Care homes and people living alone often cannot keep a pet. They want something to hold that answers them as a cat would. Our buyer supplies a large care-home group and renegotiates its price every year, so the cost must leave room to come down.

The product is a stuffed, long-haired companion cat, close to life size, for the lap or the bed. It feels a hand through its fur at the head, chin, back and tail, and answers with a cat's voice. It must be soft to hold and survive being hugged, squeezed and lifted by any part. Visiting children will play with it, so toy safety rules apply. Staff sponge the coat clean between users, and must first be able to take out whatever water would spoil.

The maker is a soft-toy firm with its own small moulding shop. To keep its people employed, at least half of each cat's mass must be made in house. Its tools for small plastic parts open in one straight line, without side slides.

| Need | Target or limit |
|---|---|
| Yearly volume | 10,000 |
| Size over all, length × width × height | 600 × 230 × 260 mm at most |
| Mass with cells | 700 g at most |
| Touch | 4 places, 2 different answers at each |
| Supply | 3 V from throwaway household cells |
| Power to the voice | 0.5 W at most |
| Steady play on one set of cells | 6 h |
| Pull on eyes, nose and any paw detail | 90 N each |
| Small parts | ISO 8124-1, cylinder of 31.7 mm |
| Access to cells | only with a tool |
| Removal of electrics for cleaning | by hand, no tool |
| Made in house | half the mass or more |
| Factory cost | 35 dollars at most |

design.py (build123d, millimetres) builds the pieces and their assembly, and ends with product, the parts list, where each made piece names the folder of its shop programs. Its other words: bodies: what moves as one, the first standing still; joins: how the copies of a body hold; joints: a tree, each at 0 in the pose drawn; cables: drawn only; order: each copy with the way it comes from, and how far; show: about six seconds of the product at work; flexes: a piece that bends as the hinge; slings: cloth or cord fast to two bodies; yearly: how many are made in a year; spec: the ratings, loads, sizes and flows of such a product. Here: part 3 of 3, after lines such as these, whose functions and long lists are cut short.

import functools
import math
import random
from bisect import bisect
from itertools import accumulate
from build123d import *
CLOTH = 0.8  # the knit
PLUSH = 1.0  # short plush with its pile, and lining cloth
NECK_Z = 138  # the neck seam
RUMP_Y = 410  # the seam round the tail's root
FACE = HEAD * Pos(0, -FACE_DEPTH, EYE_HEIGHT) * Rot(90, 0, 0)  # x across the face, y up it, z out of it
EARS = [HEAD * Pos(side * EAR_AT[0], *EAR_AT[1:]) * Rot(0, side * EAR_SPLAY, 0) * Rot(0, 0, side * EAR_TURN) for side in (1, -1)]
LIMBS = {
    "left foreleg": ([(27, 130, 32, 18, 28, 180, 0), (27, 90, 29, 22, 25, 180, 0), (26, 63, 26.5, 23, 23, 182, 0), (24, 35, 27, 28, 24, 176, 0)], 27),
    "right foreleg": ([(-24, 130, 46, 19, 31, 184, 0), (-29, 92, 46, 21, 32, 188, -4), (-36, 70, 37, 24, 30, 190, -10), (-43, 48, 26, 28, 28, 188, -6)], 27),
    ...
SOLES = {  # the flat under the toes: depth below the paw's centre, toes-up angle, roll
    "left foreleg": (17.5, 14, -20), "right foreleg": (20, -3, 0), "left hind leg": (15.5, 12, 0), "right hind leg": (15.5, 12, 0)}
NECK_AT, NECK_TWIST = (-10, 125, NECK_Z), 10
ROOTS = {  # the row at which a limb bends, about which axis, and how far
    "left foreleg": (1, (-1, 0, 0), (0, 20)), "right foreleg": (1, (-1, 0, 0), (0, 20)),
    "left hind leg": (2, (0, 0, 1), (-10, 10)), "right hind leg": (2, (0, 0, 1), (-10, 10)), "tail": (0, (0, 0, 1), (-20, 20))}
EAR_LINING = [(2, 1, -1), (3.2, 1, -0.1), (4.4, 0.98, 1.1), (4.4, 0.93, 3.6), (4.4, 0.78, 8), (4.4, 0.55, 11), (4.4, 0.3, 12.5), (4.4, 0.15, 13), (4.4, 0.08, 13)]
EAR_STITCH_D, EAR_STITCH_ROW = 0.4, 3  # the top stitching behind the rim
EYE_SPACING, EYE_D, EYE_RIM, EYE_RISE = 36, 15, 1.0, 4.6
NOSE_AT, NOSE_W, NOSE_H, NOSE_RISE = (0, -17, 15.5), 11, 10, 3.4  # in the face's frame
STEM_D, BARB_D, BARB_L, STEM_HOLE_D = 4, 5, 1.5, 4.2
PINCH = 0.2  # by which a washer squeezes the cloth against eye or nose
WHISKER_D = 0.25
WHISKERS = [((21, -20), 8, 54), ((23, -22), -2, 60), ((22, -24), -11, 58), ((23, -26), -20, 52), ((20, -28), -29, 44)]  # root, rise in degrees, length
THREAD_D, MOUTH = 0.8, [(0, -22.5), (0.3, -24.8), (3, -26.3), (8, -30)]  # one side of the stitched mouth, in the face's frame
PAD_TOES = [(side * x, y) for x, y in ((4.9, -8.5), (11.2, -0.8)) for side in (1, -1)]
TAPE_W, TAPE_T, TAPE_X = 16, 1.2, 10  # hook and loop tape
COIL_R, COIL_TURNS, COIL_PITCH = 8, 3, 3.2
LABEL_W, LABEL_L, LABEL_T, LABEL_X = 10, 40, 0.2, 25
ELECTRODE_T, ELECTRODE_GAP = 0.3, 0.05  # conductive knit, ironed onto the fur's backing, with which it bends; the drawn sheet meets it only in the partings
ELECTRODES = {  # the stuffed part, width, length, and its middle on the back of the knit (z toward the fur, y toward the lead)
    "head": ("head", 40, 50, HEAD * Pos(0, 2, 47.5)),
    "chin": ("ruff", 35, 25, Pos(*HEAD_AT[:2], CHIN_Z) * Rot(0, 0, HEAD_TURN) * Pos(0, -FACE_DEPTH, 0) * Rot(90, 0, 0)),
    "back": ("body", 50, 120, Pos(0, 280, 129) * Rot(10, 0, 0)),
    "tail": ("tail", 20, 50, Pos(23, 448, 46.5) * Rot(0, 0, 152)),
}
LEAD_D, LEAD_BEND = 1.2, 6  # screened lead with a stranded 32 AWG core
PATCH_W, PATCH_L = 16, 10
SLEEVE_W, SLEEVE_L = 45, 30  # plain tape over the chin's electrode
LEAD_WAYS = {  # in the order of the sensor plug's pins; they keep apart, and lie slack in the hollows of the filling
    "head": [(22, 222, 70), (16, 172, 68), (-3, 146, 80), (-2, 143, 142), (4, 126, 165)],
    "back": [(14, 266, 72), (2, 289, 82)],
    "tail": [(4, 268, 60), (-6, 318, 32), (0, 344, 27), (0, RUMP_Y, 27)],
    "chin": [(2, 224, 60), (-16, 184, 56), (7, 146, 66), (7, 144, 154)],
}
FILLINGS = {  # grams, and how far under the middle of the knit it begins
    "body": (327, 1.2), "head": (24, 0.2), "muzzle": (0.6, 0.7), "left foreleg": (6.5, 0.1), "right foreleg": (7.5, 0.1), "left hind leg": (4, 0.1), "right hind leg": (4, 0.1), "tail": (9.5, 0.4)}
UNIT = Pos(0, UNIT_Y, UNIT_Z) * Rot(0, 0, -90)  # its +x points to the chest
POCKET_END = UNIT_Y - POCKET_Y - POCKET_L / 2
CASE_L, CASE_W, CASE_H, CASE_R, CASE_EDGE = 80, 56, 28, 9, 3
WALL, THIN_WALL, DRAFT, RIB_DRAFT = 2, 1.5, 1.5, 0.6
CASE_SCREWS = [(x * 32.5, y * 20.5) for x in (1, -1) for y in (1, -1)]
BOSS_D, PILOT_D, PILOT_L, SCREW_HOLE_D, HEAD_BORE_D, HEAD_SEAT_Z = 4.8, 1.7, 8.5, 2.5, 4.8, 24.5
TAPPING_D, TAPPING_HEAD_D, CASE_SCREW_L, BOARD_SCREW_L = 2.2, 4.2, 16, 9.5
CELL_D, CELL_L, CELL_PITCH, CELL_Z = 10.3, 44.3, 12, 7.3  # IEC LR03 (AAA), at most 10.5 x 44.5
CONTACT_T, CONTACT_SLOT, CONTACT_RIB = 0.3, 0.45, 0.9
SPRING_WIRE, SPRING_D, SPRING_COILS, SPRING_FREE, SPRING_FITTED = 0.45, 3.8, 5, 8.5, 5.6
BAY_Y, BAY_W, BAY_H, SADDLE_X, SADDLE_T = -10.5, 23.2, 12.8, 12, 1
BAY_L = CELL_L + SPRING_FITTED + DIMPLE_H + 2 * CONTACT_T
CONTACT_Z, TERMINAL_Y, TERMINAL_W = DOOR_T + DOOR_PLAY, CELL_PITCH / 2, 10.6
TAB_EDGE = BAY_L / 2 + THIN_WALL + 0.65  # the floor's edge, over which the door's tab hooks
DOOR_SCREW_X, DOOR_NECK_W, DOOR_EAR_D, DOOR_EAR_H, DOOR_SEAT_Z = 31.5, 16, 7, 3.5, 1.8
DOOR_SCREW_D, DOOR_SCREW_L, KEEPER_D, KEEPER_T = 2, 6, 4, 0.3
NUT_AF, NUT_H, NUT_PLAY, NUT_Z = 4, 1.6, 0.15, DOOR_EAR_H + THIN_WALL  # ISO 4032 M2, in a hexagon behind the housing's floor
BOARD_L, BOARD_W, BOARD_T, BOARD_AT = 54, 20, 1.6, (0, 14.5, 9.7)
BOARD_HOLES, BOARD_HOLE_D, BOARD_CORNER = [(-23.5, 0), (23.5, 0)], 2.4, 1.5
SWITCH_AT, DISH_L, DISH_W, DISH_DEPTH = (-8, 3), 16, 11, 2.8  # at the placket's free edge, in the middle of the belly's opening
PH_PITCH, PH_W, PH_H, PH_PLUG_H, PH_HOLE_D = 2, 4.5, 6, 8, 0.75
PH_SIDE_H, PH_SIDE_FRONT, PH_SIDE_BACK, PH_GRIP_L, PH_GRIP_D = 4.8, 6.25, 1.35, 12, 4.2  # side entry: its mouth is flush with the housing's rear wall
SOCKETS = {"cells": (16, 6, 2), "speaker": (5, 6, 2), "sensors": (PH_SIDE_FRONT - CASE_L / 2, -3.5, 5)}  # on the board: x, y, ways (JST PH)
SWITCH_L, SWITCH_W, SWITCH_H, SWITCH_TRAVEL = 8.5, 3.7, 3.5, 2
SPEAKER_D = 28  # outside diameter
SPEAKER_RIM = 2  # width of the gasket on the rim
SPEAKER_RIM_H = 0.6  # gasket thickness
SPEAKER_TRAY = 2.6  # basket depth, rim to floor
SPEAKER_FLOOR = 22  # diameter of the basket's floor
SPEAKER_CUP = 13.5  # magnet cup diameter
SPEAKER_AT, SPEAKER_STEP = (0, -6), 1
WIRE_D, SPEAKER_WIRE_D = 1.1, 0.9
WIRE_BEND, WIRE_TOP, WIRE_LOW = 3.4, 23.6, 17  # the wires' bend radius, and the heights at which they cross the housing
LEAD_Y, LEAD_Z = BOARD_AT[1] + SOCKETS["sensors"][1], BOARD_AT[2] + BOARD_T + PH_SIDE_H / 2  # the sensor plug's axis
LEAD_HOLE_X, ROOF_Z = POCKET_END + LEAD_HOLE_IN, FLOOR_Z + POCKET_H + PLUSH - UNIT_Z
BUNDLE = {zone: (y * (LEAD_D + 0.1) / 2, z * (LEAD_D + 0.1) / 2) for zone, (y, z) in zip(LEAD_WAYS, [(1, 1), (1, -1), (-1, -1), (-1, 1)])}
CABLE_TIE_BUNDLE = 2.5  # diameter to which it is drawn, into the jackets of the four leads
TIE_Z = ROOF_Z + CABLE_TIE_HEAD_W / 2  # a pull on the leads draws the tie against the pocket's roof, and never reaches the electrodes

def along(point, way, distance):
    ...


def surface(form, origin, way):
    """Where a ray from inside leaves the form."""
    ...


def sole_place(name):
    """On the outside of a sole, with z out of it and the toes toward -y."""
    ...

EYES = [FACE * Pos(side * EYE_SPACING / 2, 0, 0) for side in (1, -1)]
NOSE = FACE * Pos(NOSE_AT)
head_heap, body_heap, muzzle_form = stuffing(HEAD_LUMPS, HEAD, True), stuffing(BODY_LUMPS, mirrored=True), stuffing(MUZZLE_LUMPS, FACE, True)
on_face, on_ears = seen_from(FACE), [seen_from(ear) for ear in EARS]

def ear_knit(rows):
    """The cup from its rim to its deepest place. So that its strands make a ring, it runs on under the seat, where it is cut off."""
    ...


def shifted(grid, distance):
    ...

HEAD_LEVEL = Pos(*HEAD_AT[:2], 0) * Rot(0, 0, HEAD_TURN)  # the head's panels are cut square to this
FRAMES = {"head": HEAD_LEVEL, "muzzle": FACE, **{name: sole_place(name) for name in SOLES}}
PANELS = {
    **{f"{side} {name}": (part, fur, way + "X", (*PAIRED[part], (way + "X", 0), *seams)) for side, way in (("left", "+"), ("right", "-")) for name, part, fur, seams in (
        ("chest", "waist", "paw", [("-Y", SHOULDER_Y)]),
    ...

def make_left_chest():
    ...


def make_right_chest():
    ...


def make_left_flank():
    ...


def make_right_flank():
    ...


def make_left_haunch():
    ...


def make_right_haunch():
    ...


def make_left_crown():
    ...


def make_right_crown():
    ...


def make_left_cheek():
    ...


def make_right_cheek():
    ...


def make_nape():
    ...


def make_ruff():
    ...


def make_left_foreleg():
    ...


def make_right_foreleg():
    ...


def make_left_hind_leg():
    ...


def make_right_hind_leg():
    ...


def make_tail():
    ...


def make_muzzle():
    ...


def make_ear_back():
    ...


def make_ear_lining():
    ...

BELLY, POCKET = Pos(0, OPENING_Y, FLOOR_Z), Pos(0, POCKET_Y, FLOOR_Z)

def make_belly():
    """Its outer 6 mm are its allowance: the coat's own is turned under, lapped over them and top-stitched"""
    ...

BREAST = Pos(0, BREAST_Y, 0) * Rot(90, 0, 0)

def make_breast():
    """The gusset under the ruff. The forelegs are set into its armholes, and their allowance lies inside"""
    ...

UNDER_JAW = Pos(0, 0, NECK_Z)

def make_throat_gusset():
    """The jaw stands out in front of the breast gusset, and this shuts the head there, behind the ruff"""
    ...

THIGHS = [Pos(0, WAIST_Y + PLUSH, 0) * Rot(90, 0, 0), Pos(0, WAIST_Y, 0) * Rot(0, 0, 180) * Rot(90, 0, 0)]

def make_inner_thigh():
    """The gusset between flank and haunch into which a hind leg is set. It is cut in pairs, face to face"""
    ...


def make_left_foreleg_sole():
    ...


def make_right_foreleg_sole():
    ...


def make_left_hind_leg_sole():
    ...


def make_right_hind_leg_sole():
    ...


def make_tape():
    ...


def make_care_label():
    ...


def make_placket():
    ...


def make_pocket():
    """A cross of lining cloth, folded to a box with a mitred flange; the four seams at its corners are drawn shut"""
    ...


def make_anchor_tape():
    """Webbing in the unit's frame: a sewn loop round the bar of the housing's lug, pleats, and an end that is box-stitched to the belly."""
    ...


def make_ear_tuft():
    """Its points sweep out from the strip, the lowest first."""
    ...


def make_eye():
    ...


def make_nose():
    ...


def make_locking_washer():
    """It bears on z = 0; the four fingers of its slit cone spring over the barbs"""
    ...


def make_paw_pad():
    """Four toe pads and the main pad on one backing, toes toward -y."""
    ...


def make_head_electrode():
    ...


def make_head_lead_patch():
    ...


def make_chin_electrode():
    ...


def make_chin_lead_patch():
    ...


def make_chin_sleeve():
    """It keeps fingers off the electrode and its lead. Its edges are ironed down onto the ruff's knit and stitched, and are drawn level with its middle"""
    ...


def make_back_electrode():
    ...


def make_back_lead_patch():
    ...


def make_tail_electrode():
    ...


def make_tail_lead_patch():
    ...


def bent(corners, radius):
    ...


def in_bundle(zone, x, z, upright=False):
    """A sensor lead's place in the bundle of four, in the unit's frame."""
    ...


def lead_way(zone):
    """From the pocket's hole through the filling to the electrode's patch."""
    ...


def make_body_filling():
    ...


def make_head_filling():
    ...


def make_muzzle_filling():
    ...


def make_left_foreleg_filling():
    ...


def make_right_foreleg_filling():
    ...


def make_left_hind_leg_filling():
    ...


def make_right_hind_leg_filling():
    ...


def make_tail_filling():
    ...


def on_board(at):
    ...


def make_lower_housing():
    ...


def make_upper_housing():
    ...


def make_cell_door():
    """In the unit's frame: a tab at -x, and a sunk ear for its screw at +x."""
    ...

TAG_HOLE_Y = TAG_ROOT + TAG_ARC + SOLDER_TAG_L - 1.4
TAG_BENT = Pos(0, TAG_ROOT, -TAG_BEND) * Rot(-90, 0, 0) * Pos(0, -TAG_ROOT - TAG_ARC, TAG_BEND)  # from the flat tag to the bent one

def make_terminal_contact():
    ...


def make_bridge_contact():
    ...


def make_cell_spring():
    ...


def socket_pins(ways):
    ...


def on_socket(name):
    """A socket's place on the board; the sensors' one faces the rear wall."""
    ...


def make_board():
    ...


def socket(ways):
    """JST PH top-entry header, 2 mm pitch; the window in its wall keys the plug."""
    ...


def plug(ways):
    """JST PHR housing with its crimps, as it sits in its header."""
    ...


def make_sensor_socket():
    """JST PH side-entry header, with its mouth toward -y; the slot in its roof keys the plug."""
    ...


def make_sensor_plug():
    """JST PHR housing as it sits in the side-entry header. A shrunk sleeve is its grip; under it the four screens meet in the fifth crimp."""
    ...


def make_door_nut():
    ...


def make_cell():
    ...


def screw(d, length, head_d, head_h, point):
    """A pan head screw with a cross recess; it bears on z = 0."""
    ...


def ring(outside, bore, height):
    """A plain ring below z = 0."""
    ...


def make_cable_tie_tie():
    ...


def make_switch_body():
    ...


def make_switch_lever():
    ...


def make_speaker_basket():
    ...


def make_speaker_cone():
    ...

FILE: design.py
def make_speaker_gasket():
    with BuildPart() as gasket:
        Cylinder(SPEAKER_D / 2, SPEAKER_RIM_H, align=(Align.CENTER, Align.CENTER, Align.MAX))
        Cylinder(SPEAKER_D / 2 - SPEAKER_RIM, SPEAKER_RIM_H, align=(Align.CENTER, Align.CENTER, Align.MAX), mode=Mode.SUBTRACT)
    return gasket.part


def make_speaker_terminals():
    wide = (SPEAKER_FLOOR - SPEAKER_CUP) / 2 - 0.6
    with BuildPart() as terminals:
        with Locations((0, -(SPEAKER_FLOOR + SPEAKER_CUP) / 4, -SPEAKER_TRAY - 0.5)):
            Box(SPEAKER_CUP * 0.38, wide, 0.6, align=(Align.CENTER, Align.CENTER, Align.MAX))
        with Locations((-SPEAKER_CUP * 0.1, -(SPEAKER_FLOOR + SPEAKER_CUP) / 4, -SPEAKER_TRAY - 1.1), (SPEAKER_CUP * 0.1, -(SPEAKER_FLOOR + SPEAKER_CUP) / 4, -SPEAKER_TRAY - 1.1)):
            Cylinder(min(wide, SPEAKER_CUP * 0.2) * 0.4, 0.2, align=(Align.CENTER, Align.CENTER, Align.MAX))  # solder
    return terminals.part


# ---------------------------------------------------------------- places
FLIP = Rot(180, 0, 0)
BOARD = UNIT * Pos(BOARD_AT)
SWITCH = BOARD * Pos(SWITCH_AT) * FLIP
SPEAKER = UNIT * Pos(*SPEAKER_AT, CASE_H - WALL - SPEAKER_STEP) * Rot(0, 0, 180)
SOCKET = {name: BOARD * Pos(0, 0, BOARD_T) * on_socket(name) for name in SOCKETS}
DOOR_SCREW = UNIT * Pos(DOOR_SCREW_X, BAY_Y, 0)
TIE = UNIT * Pos(LEAD_HOLE_X, LEAD_Y, TIE_Z) * Rot(90, 0, 0)
TUFTS = [ear * Pos(0, EAR_LINING[0][2] - CLOTH / 2, 0) * Rot(0, 0, turn) * Rot(90, 0, 0) * Pos(0, 0, -CLOTH / 2) for ear, turn in zip(EARS, (0, 180))]


def bay_end(end, y, z):
    """On an end wall of the cell bay, with z along the cells into the bay, and y up."""
    return UNIT * Pos(end * BAY_L / 2, BAY_Y + y, z) * Rot(0, 0, -end * 90) * Rot(90, 0, 0)


SPRINGS = [bay_end(end, -end * CELL_PITCH / 2, CELL_Z) * Pos(0, 0, CONTACT_T) for end in (1, -1)]

if __name__ == "__main__":
    HERE = Location()
    eye, washer, ear_back, ear_lining, tuft, pad = make_eye(), make_locking_washer(), make_ear_back(), make_ear_lining(), make_ear_tuft(), make_paw_pad()

    thigh, terminal, spring, cell, socket_2, plug_2 = make_inner_thigh(), make_terminal_contact(), make_cell_spring(), make_cell(), socket(2), plug(2)
    case_screw, board_screw = (screw(TAPPING_D, length, TAPPING_HEAD_D, 1.8, 1.7) for length in (CASE_SCREW_L, BOARD_SCREW_L))
    assembly = Compound(children=[
        HERE * make_belly(),  # Belly-1
        HERE * make_left_chest(),  # Left chest-1
        HERE * make_right_chest(),  # Right chest-1
        HERE * make_left_flank(),  # Left flank-1
        HERE * make_right_flank(),  # Right flank-1
        HERE * make_left_haunch(),  # Left haunch-1
        HERE * make_right_haunch(),  # Right haunch-1
        HEAD_LEVEL * make_left_crown(),  # Left crown-1
        HEAD_LEVEL * make_right_crown(),  # Right crown-1
        HEAD_LEVEL * make_left_cheek(),  # Left cheek-1
        HEAD_LEVEL * make_right_cheek(),  # Right cheek-1
        HEAD_LEVEL * make_nape(),  # Nape-1
        FACE * make_muzzle(),  # Muzzle-1
        HERE * make_ruff(),  # Ruff-1
        BREAST * make_breast(),  # Breast-1
        UNDER_JAW * make_throat_gusset(),  # Throat gusset-1
        *[place * thigh for place in THIGHS],  # Inner thigh
        FRAMES["left foreleg"] * make_left_foreleg(),  # Left foreleg-1
        FRAMES["left foreleg"] * make_left_foreleg_sole(),  # Left foreleg sole-1
        FRAMES["right foreleg"] * make_right_foreleg(),  # Right foreleg-1
        FRAMES["right foreleg"] * make_right_foreleg_sole(),  # Right foreleg sole-1
        FRAMES["left hind leg"] * make_left_hind_leg(),  # Left hind leg-1
        FRAMES["left hind leg"] * make_left_hind_leg_sole(),  # Left hind leg sole-1
        FRAMES["right hind leg"] * make_right_hind_leg(),  # Right hind leg-1
        FRAMES["right hind leg"] * make_right_hind_leg_sole(),  # Right hind leg sole-1
        HERE * make_tail(),  # Tail-1
        *[place * ear_back for place in EARS],  # Ear back
        *[place * ear_lining for place in EARS],  # Ear lining
        *[place * tuft for place in TUFTS],  # Ear tuft
        *[place * eye for place in EYES],  # Eye
        NOSE * make_nose(),  # Nose-1
        *[place * Pos(0, 0, PINCH - cloth) * washer for place, cloth in zip([*EYES, NOSE], (CLOTH, CLOTH, PLUSH))],  # Locking washer
        *[sole_place(name) * pad for name in SOLES],  # Paw pad
        HERE * make_body_filling(),  # Body filling-1
        HEAD_LEVEL * make_head_filling(),  # Head filling-1
        FACE * make_muzzle_filling(),  # Muzzle filling-1
        FRAMES["left foreleg"] * make_left_foreleg_filling(),  # Left foreleg filling-1
        FRAMES["right foreleg"] * make_right_foreleg_filling(),  # Right foreleg filling-1
        FRAMES["left hind leg"] * make_left_hind_leg_filling(),  # Left hind leg filling-1
        FRAMES["right hind leg"] * make_right_hind_leg_filling(),  # Right hind leg filling-1
        HERE * make_tail_filling(),  # Tail filling-1
        ELECTRODES["head"][3] * make_head_electrode(),  # Head electrode-1
        ELECTRODES["head"][3] * make_head_lead_patch(),  # Head lead patch-1
        ELECTRODES["chin"][3] * make_chin_electrode(),  # Chin electrode-1
        ELECTRODES["chin"][3] * make_chin_lead_patch(),  # Chin lead patch-1
        ELECTRODES["chin"][3] * make_chin_sleeve(),  # Chin sleeve-1
        ELECTRODES["back"][3] * make_back_electrode(),  # Back electrode-1
        ELECTRODES["back"][3] * make_back_lead_patch(),  # Back lead patch-1
        ELECTRODES["tail"][3] * make_tail_electrode(),  # Tail electrode-1
        ELECTRODES["tail"][3] * make_tail_lead_patch(),  # Tail lead patch-1
        BELLY * Pos(TAPE_X, 0, 0) * make_tape(),  # Loop tape-1
        BELLY * Pos(TAPE_X, 0, TAPE_T) * make_tape(),  # Hook tape-1
        BELLY * Pos(LABEL_X, 0, 0) * make_care_label(),  # Care label-1
        BELLY * make_placket(),  # Placket-1
        POCKET * make_pocket(),  # Pocket-1
        UNIT * make_anchor_tape(),  # Anchor tape-1
        UNIT * make_lower_housing(),  # Lower housing-1
        UNIT * make_upper_housing(),  # Upper housing-1
        *[UNIT * Pos(*at, HEAD_SEAT_Z) * case_screw for at in CASE_SCREWS],  # Housing screw
        UNIT * make_cell_door(),  # Cell door-1
        DOOR_SCREW * Pos(0, 0, DOOR_SEAT_Z) * FLIP * screw(DOOR_SCREW_D, DOOR_SCREW_L, 4, 1.6, 0.25),  # Door screw-1
        DOOR_SCREW * Pos(0, 0, DOOR_EAR_H) * ring(KEEPER_D, DOOR_SCREW_D, KEEPER_T),  # Screw keeper-1
        DOOR_SCREW * Pos(0, 0, NUT_Z) * make_door_nut(),  # Door nut-1
        *[bay_end(1, y, CONTACT_Z) * terminal for y in (-TERMINAL_Y, TERMINAL_Y)],  # Terminal contact
        bay_end(-1, 0, CONTACT_Z) * make_bridge_contact(),  # Bridge contact-1
        *[place * spring for place in SPRINGS],  # Cell spring
        *[place * Pos(0, 0, SPRING_FITTED) * cell for place in SPRINGS],  # Cell
        BOARD * make_board(),  # Board-1
        *[BOARD * Pos(*at, BOARD_T) * board_screw for at in BOARD_HOLES],  # Board screw
        SWITCH * make_switch_body(),  # Slide switch body-1
        SWITCH * make_switch_lever(),  # Slide switch lever-1
        *[SOCKET[name] * socket_2 for name in ("cells", "speaker")],  # Two-way socket
        *[SOCKET[name] * plug_2 for name in ("cells", "speaker")],  # Two-way plug
        SOCKET["sensors"] * make_sensor_socket(),  # Sensor socket-1
        SOCKET["sensors"] * make_sensor_plug(),  # Sensor plug-1
        TIE * make_cable_tie_tie(),  # Cable tie-1
        SPEAKER * make_speaker_basket(),  # Speaker basket-1
        SPEAKER * make_speaker_cone(),  # Speaker cone-1
        SPEAKER * make_speaker_gasket(),  # Speaker gasket-1
        SPEAKER * make_speaker_terminals(),  # Speaker terminals-1
    ])


# ---------------------------------------------------------------- product
def spot(place, *point):
    return [round(v, 2) for v in (place * Pos(*point)).position]


def way(place, *direction):
    return [round(v, 3) for v in ((place * Pos(*direction)).position - place.position).normalized()]


def cable(d, finish, *stations, on="cat"):
    """Each station is a place, a point in it, the way in which the cable runs there, and its body if that is another."""
    return {"d": d, "finish": finish, "through": [[*(body or [on]), spot(place, *point), way(place, *heading)] for place, point, heading, *body in stations]}


def stations(route, place=Location()):
    edges = route.order_edges()
    return [*((place, edge @ end, edge % end) for edge in edges for end in ((0, 0.5) if edge.length > 30 else (0,))), (place, edges[-1] @ 1, edges[-1] % 1)]


def out_of_plug(name, pin):
    """A wire's first two corners, in the unit's frame."""
    x, y = on_board(SOCKETS[name])
    return [(x + socket_pins(SOCKETS[name][2])[pin], y, z) for z in (BOARD_AT[2] + BOARD_T + PH_PLUG_H, WIRE_TOP)]


def cell_wire(pin, y, finish):
    eye = (UNIT.inverse() * bay_end(1, y, CONTACT_Z) * TAG_BENT * Pos(0, TAG_HOLE_Y, CONTACT_T)).position
    return cable(WIRE_D, finish, *stations(bent([*out_of_plug("cells", pin), (eye.X, eye.Y, WIRE_TOP), eye], WIRE_BEND), UNIT))


def speaker_wire(pin, finish):
    """It lies in a loop on the cell bay's roof, long enough for the lid to be laid beside the base."""
    side, plug = 1 - 2 * pin, out_of_plug("speaker", pin)
    pad = (UNIT.inverse() * SPEAKER * Pos(-side * SPEAKER_CUP * 0.1, -(SPEAKER_FLOOR + SPEAKER_CUP) / 4, -SPEAKER_TRAY - 1.3)).position
    (x, y, _), back, near, far = plug[0], -22 - 0.6 * side, 9 + 0.6 * side, -19 - 0.6 * side
    loop = [(*at, WIRE_LOW) for at in ((x, near), (back, near), (back, far), (pad.X, far), (pad.X, pad.Y))]
    return cable(SPEAKER_WIRE_D, finish, *stations(bent([*plug, (x, y - 6, WIRE_TOP), *loop, pad], WIRE_BEND), UNIT))


def sensor_lead(zone, finish):
    """From the plug's grip round its coil, through the pocket's hole and the cable tie, and through the filling to the electrode."""
    grip, r = -CASE_L / 2 - PH_GRIP_L, COIL_R - BUNDLE[zone][0]
    centre = Pos((POCKET_END + grip) / 2, LEAD_Y + COIL_R, LEAD_Z + BUNDLE[zone][1])
    coil = [(UNIT * centre * Pos(0, 0, COIL_PITCH * k / 4) * Rot(0, 0, -90 * k), (0, -r, 0), (-1, 0, 0.06 * (0 < k < 4 * COIL_TURNS))) for k in range(4 * COIL_TURNS + 1)]
    body = lambda p: "head" if p.Z > NECK_Z and zone == "head" else "tail" if p.Y > RUMP_Y else "cat"
    return cable(LEAD_D, finish, (UNIT, in_bundle(zone, grip, LEAD_Z), (-1, 0, 0)), *coil, *((*station, body(station[1])) for station in stations(lead_way(zone))))


def mouth(side):
    """A thread drawn into the crease between whisker pad and chin; its ends really pass through the plush to a knot"""
    out = tuple(Plane(FACE).z_dir)
    line = Edge.make_spline([along(surface(muzzle_form, spot(FACE, side * x, y, 2), out), out, THREAD_D / 2) for x, y in MOUTH])
    return cable(THREAD_D, "#8a7468 fabric", *((Location(), line @ (k / 3), line % (k / 3)) for k in range(4)), on="head")


def whisker(side, at, rise, length):
    """It really passes through the muzzle, and is knotted and glued inside; only its free length is drawn"""
    out, up = side * math.cos(math.radians(rise)), math.sin(math.radians(rise))
    root = on_face(surface(muzzle_form, spot(FACE, *at, 2), tuple(Plane(FACE).z_dir)))
    tip = (side * root[0] + out * length, root[1] + up * length - 4, root[2] + 4)
    return cable(WHISKER_D, "white nylon", (FACE, (side * root[0], *root[1:]), (out, up + 0.1, 0.45)), (FACE, tip, (out, up - 0.25, -0.1)), on="head")


def top_stitching(ear):
    """A row of stitches through back and lining, behind the ear's rim."""
    row = [line[EAR_STITCH_ROW] for line in shifted(ear_knit(EAR_LINING), -(PLUSH + EAR_STITCH_D) / 2)]
    line = Edge.make_spline([p for p in row if p[2] > 1])
    return cable(EAR_STITCH_D, COLOURS["lining"], *((ear, line @ (k / 14), line % (k / 14)) for k in range(15)), on="head")


def made(name, material, finish, **more):
    return {name: {"folder": name.lower().replace(" ", "_"), "material": material, "finish": finish, **more}}


def bought(name, sold_as, material, finish, grams, **more):
    return {name: {"bought": sold_as, "material": material, "finish": finish, "grams": grams, **more}}


def copies(names):
    return [name if name[-1].isdigit() or name[0] == "@" else name + "-1" for name in names.split(", ")]


def joined(how, *chains):
    """Each chain names copies that are joined one to the next."""
    return [[*copies(a), *copies(b), how] for chain in chains for a, b in zip(chain, chain[1:])]


def put(names, source=None, travel=60, place=Location(), **more):
    step = {"put": copies(names), **more}
    return {**step, "from": way(place, *source), "travel": travel} if source else step


def group(name, *steps):
    return {"group": name, "steps": list(steps)}


WHITE_FUR, BEIGE_FUR, DARK_FUR, EAR_FUR = "#f4f1e9 fabric", "#d6c2b4 fabric", "#4a3d3a fabric", "#8f7f76 fabric"
COLOURS = {"flank": BEIGE_FUR, "haunch": BEIGE_FUR, "crown": BEIGE_FUR, "tail": DARK_FUR, "back": EAR_FUR, "lining": "#ece5e1 fabric"}
FABRIC_GRAMS = 130e-6  # a square millimetre of conductive tape
SIDES, LEGS = ("Left", "Right"), [name.capitalize() for name in SOLES]
SWITCH_SOLD, SPEAKER_SOLD = "slide switch SPDT, 8.5 x 3.7, 2 mm travel, lever 6", "small loudspeaker 28 x 5, 8 ohm, 0.5 W"
DOWN, ABOVE = (0, 0, -1), (0, 0, 1)

product = {
    "name": "Plush companion cat with four touch sensors and a voice",
    "yearly": 10000,
    "pieces": {name: piece for entry in [
        *(made(name.capitalize(), "fabric", next((COLOURS[word] for word in name.split() if word in COLOURS), WHITE_FUR)) for name in PANELS),
        *(made(name, "fabric", WHITE_FUR) for name in ("Belly", "Breast", "Throat gusset", *(f"{leg} sole" for leg in LEGS), "Ear tuft", "Placket", "Pocket")),
        made("Inner thigh", "fabric", BEIGE_FUR),
        bought("Eye", f"safety eye {EYE_D} mm, round pupil, blue iris", "acrylic", "#0a121e plastic", 0.9),
        bought("Nose", f"safety nose for cats, {NOSE_W} mm", "ABS", "#e08a55 plastic", 0.4),
        bought("Locking washer", f"locking washer for safety eyes and noses, {STEM_D} mm stem", "PA6", "white plastic", 0.3),
        made("Paw pad", "TPE", "#f2906f plastic"),
        *(made(name, "ABS", "#ece6d2 plastic") for name in ("Lower housing", "Upper housing", "Cell door")),
        *(made(name, "steel DC01", "nickel", set=True) for name in ("Terminal contact", "Bridge contact")),
        made("Cell spring", "spring steel", "nickel"),
        made("Board", "FR4", "green"),
        made("Body filling", "foam", "white fabric"),
        *(bought(f"{part.capitalize()} filling", f"loose polyester fibre, blown into the {part}", "polyester fibre (PP cotton)", "white fabric", grams) for part, (grams, _) in FILLINGS.items() if part != "body"),
        bought("Loop tape", "sew-on loop tape 16 mm", "nylon fabric", "white fabric", 0.5),
        bought("Hook tape", "sew-on hook tape 16 mm", "nylon fabric", "white fabric", 0.5),
        bought("Care label", "satin label ribbon 10 mm", "polyester fabric", "white fabric", 0.05),
        bought("Anchor tape", "nylon webbing 10 x 0.8", "nylon webbing", "white fabric", 0.8),
        *(bought(f"{zone.capitalize()} {name}", f"iron-on conductive tape, nickel and copper on polyester knit, {width} x {ELECTRODE_T}", "conductive polyester fabric", "grey fabric", round(width * length * FABRIC_GRAMS, 2))
          for zone, (_, *size, _) in ELECTRODES.items() for name, (width, length) in (("electrode", size), ("lead patch", (PATCH_W, PATCH_L)))),
        bought("Chin sleeve", f"iron-on polyester tape, {SLEEVE_W} x {ELECTRODE_T}", "polyester fabric", "white fabric", round(SLEEVE_W * SLEEVE_L * FABRIC_GRAMS, 2)),
        bought("Cable tie", f"cable tie 2.5 x 100, nylon, 80 N, drawn tight to {CABLE_TIE_BUNDLE} across", "PA66", "white plastic", 0.1),
        {"Housing screw": {"bought": "TAPPING 2.2x16"}, "Board screw": {"bought": "TAPPING 2.2x9.5"}, "Door screw": {"bought": "ISO7045 M2x6"},
         "Door nut": {"bought": "ISO4032 M2"}, "Cell": {"bought": "CELL AAA"}},
        bought("Screw keeper", "retaining washer for M2 captive screws, 4 x 0.3", "PA6", "white plastic", 0.01),
        bought("Slide switch body", SWITCH_SOLD, "zinc steel", "zinc steel", 0.24),
        bought("Slide switch lever", SWITCH_SOLD, "pom", "black plastic", 0.04),
        bought("Two-way socket", "JST B2B-PH-K header, 2 A", "PA66", "white plastic", 0.1),
        bought("Two-way plug", "JST PHR-2 plug with crimps, 2 A", "PA66", "white plastic", 0.1),
        bought("Sensor socket", "JST S5B-PH-K side-entry header, 2 A", "PA66", "white plastic", 0.3),
        bought("Sensor plug", "JST PHR-5 plug with crimps and shrunk sleeve, 2 A", "PA66", "white plastic", 0.4),
        bought("Speaker basket", SPEAKER_SOLD, "zinc steel", "zinc steel", 5.2),
        bought("Speaker cone", SPEAKER_SOLD, "paper or polyester film", "black", 0.16, flexible=True),
        bought("Speaker gasket", SPEAKER_SOLD, "grey board", "grey", 0.08),
        bought("Speaker terminals", SPEAKER_SOLD, "epoxy board with solder pads", "green", 0.03),
    ] for name, piece in entry.items()},
    "bodies": {
        "cat": [],
        "head": copies("Nape, Left crown, Right crown, Left cheek, Right cheek, Muzzle, Nose, Locking washer-3, Head filling, Muzzle filling, Head electrode, Head lead patch")
        + [f"{name}-{k}" for name in ("Ear back", "Ear lining", "Ear tuft", "Eye", "Locking washer") for k in (1, 2)],
        **{leg.lower(): copies(f"{leg}, {leg} sole, {leg} filling, Paw pad-{k}") for k, leg in enumerate(LEGS, 1)},
        "tail": copies("Tail, Tail filling, Tail electrode, Tail lead patch"),
        "switch": copies("Slide switch lever"),
    },
    "joins": [
        *joined("sew", *([f"{side} {name}" for side in SIDES] for name in ("flank", "haunch", "cheek", "crown"))),
        *(join for side in SIDES for join in joined(
            "sew", [f"{side} flank", "Belly", f"{side} haunch", f"{side} flank", f"{side} chest", "Belly"], [f"{side} flank", "Ruff", f"{side} chest", "Breast", f"{side} foreleg"],
            ["Ruff", f"{side} cheek", f"{side} crown", "Nape", f"{side} cheek", "Muzzle", f"{side} crown"], [f"{side} haunch", "Tail"])),
        *(join for k, side in enumerate(SIDES, 1) for join in joined(
            "sew", [f"Ear lining-{k}", f"{side} crown", f"Ear back-{k}", f"Ear lining-{k}", f"Ear tuft-{k}"], *([f"Inner thigh-{k}", other] for other in (f"{side} flank", f"{side} haunch", "Belly", f"{side} hind leg")))),
        *(join for k, leg in enumerate(LEGS, 1) for join in joined("sew", [leg, f"{leg} sole", f"Paw pad-{k}"])),
        *joined("sew", ["Nape", "Ruff", "Breast", "Belly", "Placket", "Hook tape"], ["Care label", "Belly", "Loop tape"], ["Anchor tape", "Belly", "Pocket", "Cable tie"]),
        *joined("sew", ["Left cheek", "Throat gusset", "Right cheek"], ["Breast", "Throat gusset", "Ruff", "Chin sleeve"]),
        *joined("sew", *([f"{zone} electrode", other] for zone, panels in (
            ("Head", "Left crown, Right crown"), ("Chin", "Ruff"), ("Back", "Left flank, Right flank"), ("Tail", "Tail"),
        ) for other in (*copies(panels), f"{zone} lead patch"))),
        *joined("linked", ["Anchor tape", "Lower housing"]),
        *joined("glue", ["Speaker gasket", "Upper housing"], ["Nose", "Muzzle"]),  # a drop of fabric glue keeps the nose upright; its washer holds it on
        *joined("snap", ["Locking washer-1", "Eye-1"], ["Locking washer-2", "Eye-2"], ["Locking washer-3", "Nose"]),
        *joined("stake", *([name, "Lower housing"] for name in ("Terminal contact-1", "Terminal contact-2", "Bridge contact"))),  # their tags are bent over
        # The keeper's teeth grip the screw's thread, and the plugs hold by their detents and pull out by hand
        *joined("press", ["Screw keeper", "Door screw"],
                ["Two-way plug-1", "Two-way socket-1"], ["Two-way plug-2", "Two-way socket-2"], ["Sensor plug", "Sensor socket"]),
        *joined("solder", ["Cell spring-1", "Terminal contact-1"], ["Cell spring-2", "Bridge contact"],
                *([name, "Board"] for name in ("Slide switch body", "Two-way socket-1", "Two-way socket-2", "Sensor socket"))),
    ],
    "joints": [
        {"name": "power", "type": "slide", "on": "cat", "moves": "switch", "at": spot(SWITCH, 0, 0, SWITCH_H / 2), "axis": way(SWITCH, 1, 0, 0), "range": [0, SWITCH_TRAVEL]},
        {"name": "neck", "type": "hinge", "on": "cat", "moves": "head", "at": list(NECK_AT), "axis": [0, 0, 1], "range": [-NECK_TWIST, NECK_TWIST], "flexes": "Nape-1"},
        *({"name": name, "type": "hinge", "on": "cat", "moves": name, "at": list(LIMBS[name][0][row][:3]), "axis": list(axis), "range": list(swing),
           "flexes": f"{name.capitalize()}-1"} for name, (row, axis, swing) in ROOTS.items()),
    ],
    "slings": [[f"{side} cheek-1", "cat", "head"] for side in SIDES],
    # No axis is driven: there is no motor, brake or encoder.
    # One rail: two AAA cells in series, 3 V, 0.15 A while it plays -> red and black wires -> J1 -> slide switch SW1 (the only stop) -> resettable fuse F1.
    # The capacitors keep direct current off the coil, and a shorted leg trips F1. The voice leaves through grille, pocket, filling and fur; the purr is a sound.
    # Head, back, tail and chin electrodes: yellow, orange, violet and green screened leads -> plug in the housing's rear wall -> J3.1 to 4 -> 470 ohm each -> touch inputs of U1.
    # The screens meet on J3.5 and end, insulated, at the electrodes. U1 drives them in step with the cores, so a lead that is squeezed or moved gives no signal.
    # U1's program and the eight clips in U2 are not part of this design
    "cables": [
        cell_wire(1, TERMINAL_Y, "red PVC"),
        cell_wire(0, -TERMINAL_Y, "black PVC"),
        speaker_wire(0, "blue PVC"),
        speaker_wire(1, "white PVC"),
        *(sensor_lead(zone, f"{colour} PVC") for zone, colour in zip(LEAD_WAYS, ("yellow", "orange", "violet", "green"))),
        *(mouth(side) for side in (1, -1)),
        *(whisker(side, *row) for side in (1, -1) for row in WHISKERS),
        *(top_stitching(ear) for ear in EARS),
    ],
    "order": [
        group("board", put("Board"), put("Two-way socket-1, Two-way socket-2, Sensor socket", ABOVE, 15), put("Slide switch body, Slide switch lever", DOWN, 15)),
        group("lid", put("Upper housing"), put("Speaker basket, Speaker cone, Speaker gasket, Speaker terminals", DOWN, 20)),
        group("minus", put("Terminal contact-1"), put("Cell spring-1", (-1, 0, 0), 10, UNIT)),
        group("bridge", put("Bridge contact"), put("Cell spring-2", (1, 0, 0), 10, UNIT)),
        group("unit", put("Lower housing"), put("Door nut", ABOVE, 15), put("@minus", DOWN, 22), put("Terminal contact-2", DOWN, 22), put("@bridge", DOWN, 22),
              put("@board", ABOVE, 25), put("Board screw-1, Board screw-2", ABOVE, 20), put("Two-way plug-1, Two-way plug-2", ABOVE, 15),
              put("@lid", ABOVE, 20), put(", ".join(f"Housing screw-{k}" for k in range(1, 5)), ABOVE, 25), put("Cell-1, Cell-2", DOWN, 20),
              put("Screw keeper", DOWN, 10),
              put("Cell door", turn={"at": spot(UNIT, -TAB_EDGE, BAY_Y, WALL), "axis": way(UNIT, 0, 1, 0), "angle": 8}, path=[[2.5 * v for v in way(UNIT, 1, 0, -0.14)], [0, 0, -15]]),
              put("Door screw", DOWN, 12)),
        # Panels are really sewn face to face and turned right side out; legs and tail are stuffed through their open roots, and caught in the seams of the body
        *(group(f"{side} crown", put(f"{side} crown"), put(f"Eye-{k}", ABOVE, 20, FACE), put(f"Locking washer-{k}", DOWN, 12, FACE)) for k, side in enumerate(SIDES, 1)),
        group("muzzle", put("Muzzle"), put("Nose", ABOVE, 20, FACE), put("Locking washer-3", DOWN, 20, FACE), put("Muzzle filling", DOWN, 20, FACE)),
        *(group(f"ear {k}", put(f"Ear back-{k}"), put(f"Ear lining-{k}", (0, -1, 0), 25, ear), put(f"Ear tuft-{k}", (0, -1, 0), 10, ear)) for k, ear in enumerate(EARS, 1)),
        *(group(leg, put(f"{leg} sole"), put(f"Paw pad-{k}", DOWN, 12, place), put(leg, DOWN, 20, place), put(f"{leg} filling", (0, 1, 0), 110, place))
          for k, leg in enumerate(LEGS, 1) for place in [sole_place(leg.lower())]),
        group("Tail", put("Tail"), put("Tail electrode", (0, 1, 0), 90, ELECTRODES["tail"][3]), put("Tail lead patch", (0, 1, 0), 90, ELECTRODES["tail"][3]), put("Tail filling", (0, -1, 0), 140)),
        group("Head", put("Nape"), put("@Left crown", (1, -1, 0), 80, HEAD_LEVEL), put("@Right crown", (-1, -1, 0), 80, HEAD_LEVEL), put("Head electrode", DOWN, 70),
              put("Left cheek", (1, -1, 0), 80, HEAD_LEVEL), put("Right cheek", (-1, -1, 0), 80, HEAD_LEVEL),
              put("@muzzle", ABOVE, 30, FACE), *(put(f"@ear {k}", ABOVE, 40, ear) for k, ear in enumerate(EARS, 1))),
        group("Coat", put("Left haunch"), put("Right haunch", (-1, 0, 0), 90), put("Inner thigh-1, Inner thigh-2", (0, -1, 0), 10), put("Left flank", (1, 0, 0), 90), put("Right flank", (-1, 0, 0), 90), put("Back electrode", DOWN, 130),
              put("Left chest", (1, 0, 0), 90), put("Right chest", (-1, 0, 0), 90), put("Breast", (0, -1, 0), 30)),
        group("Ruff", put("Ruff"), *(put(f"Chin {name}", path=[[8 * v for v in way(HEAD_LEVEL, -1, 1, 0)], [0, 0, 40]]) for name in ("electrode", "lead patch", "sleeve"))),
        put("@Coat"), *(put(f"@{leg}", (0, -1, 0), 90, sole_place(leg.lower())) for leg in LEGS), put("@Tail", (0, 1, 0), 40),
        put("@Ruff", ABOVE, 140), put("Throat gusset", ABOVE, 20), put("@Head", ABOVE, 80),
        # The skin is still empty and open below. The tail's and the chin's leads hang out of it, and the other two are sewn to their electrodes.
        put("Head lead patch", DOWN, 210), put("Back lead patch", DOWN, 130),
        # The leads have no plug yet. Their free ends are threaded through the foam and in through the pocket's hole, and the tie is drawn tight above it and tacked to the pocket.
        group("Belly", put("Belly"), put("Loop tape, Care label", ABOVE), put("Hook tape", ABOVE), put("Placket", ABOVE), put("Anchor tape", ABOVE),
              put("Pocket", ABOVE), put("Cable tie", in_place="tied")),
        # The unit is shut and tested by then. The leads' ends are crimped into the plug. That goes into the unit's wall, and the tape's loop onto its lug, outside the cat; both come off again for cleaning.
        group("plugged unit", put("@unit"), put("Sensor plug", (-1, 0, 0), 15, UNIT)),
        # The head is stuffed through the open belly, the foam is squeezed in after it, and the belly is top-stitched on.
        put("Head filling", DOWN, 210), put("Body filling", DOWN, 140), put("@Belly", DOWN, 50),
        put("@plugged unit", DOWN, 50),  # through the belly's opening
    ],
    "show": [
        {"move": {"power": SWITCH_TRAVEL}, "seconds": 0.5},
        *({"move": {"neck": twist}, "seconds": 0.9} for twist in (NECK_TWIST, -NECK_TWIST)),
        *({"move": {"neck": 0, **{name: ROOTS[name][2][1] * (name.startswith(side)) for name in SOLES}}, "seconds": 0.7} for side in ("left", "right")),
        *({"move": {**dict.fromkeys(SOLES, 0), "tail": swing}, "seconds": 0.8} for swing in (*ROOTS["tail"][2], 0)),
    ],
    "spec": {"size": [180, 550, 220], "grams": 600, "volts": 3, "watts": 0.5, "run_hours": 6,
             "loads": [{"on": name, "newtons": 90, "way": way(place, *ABOVE), "at": spot(place, 0, 0, 1)}
                       for name, place in (("Eye-1", EYES[0]), ("Nose-1", NOSE), ("Paw pad-1", sole_place("left foreleg") * Pos(PAD_TOES[0])))]},
}
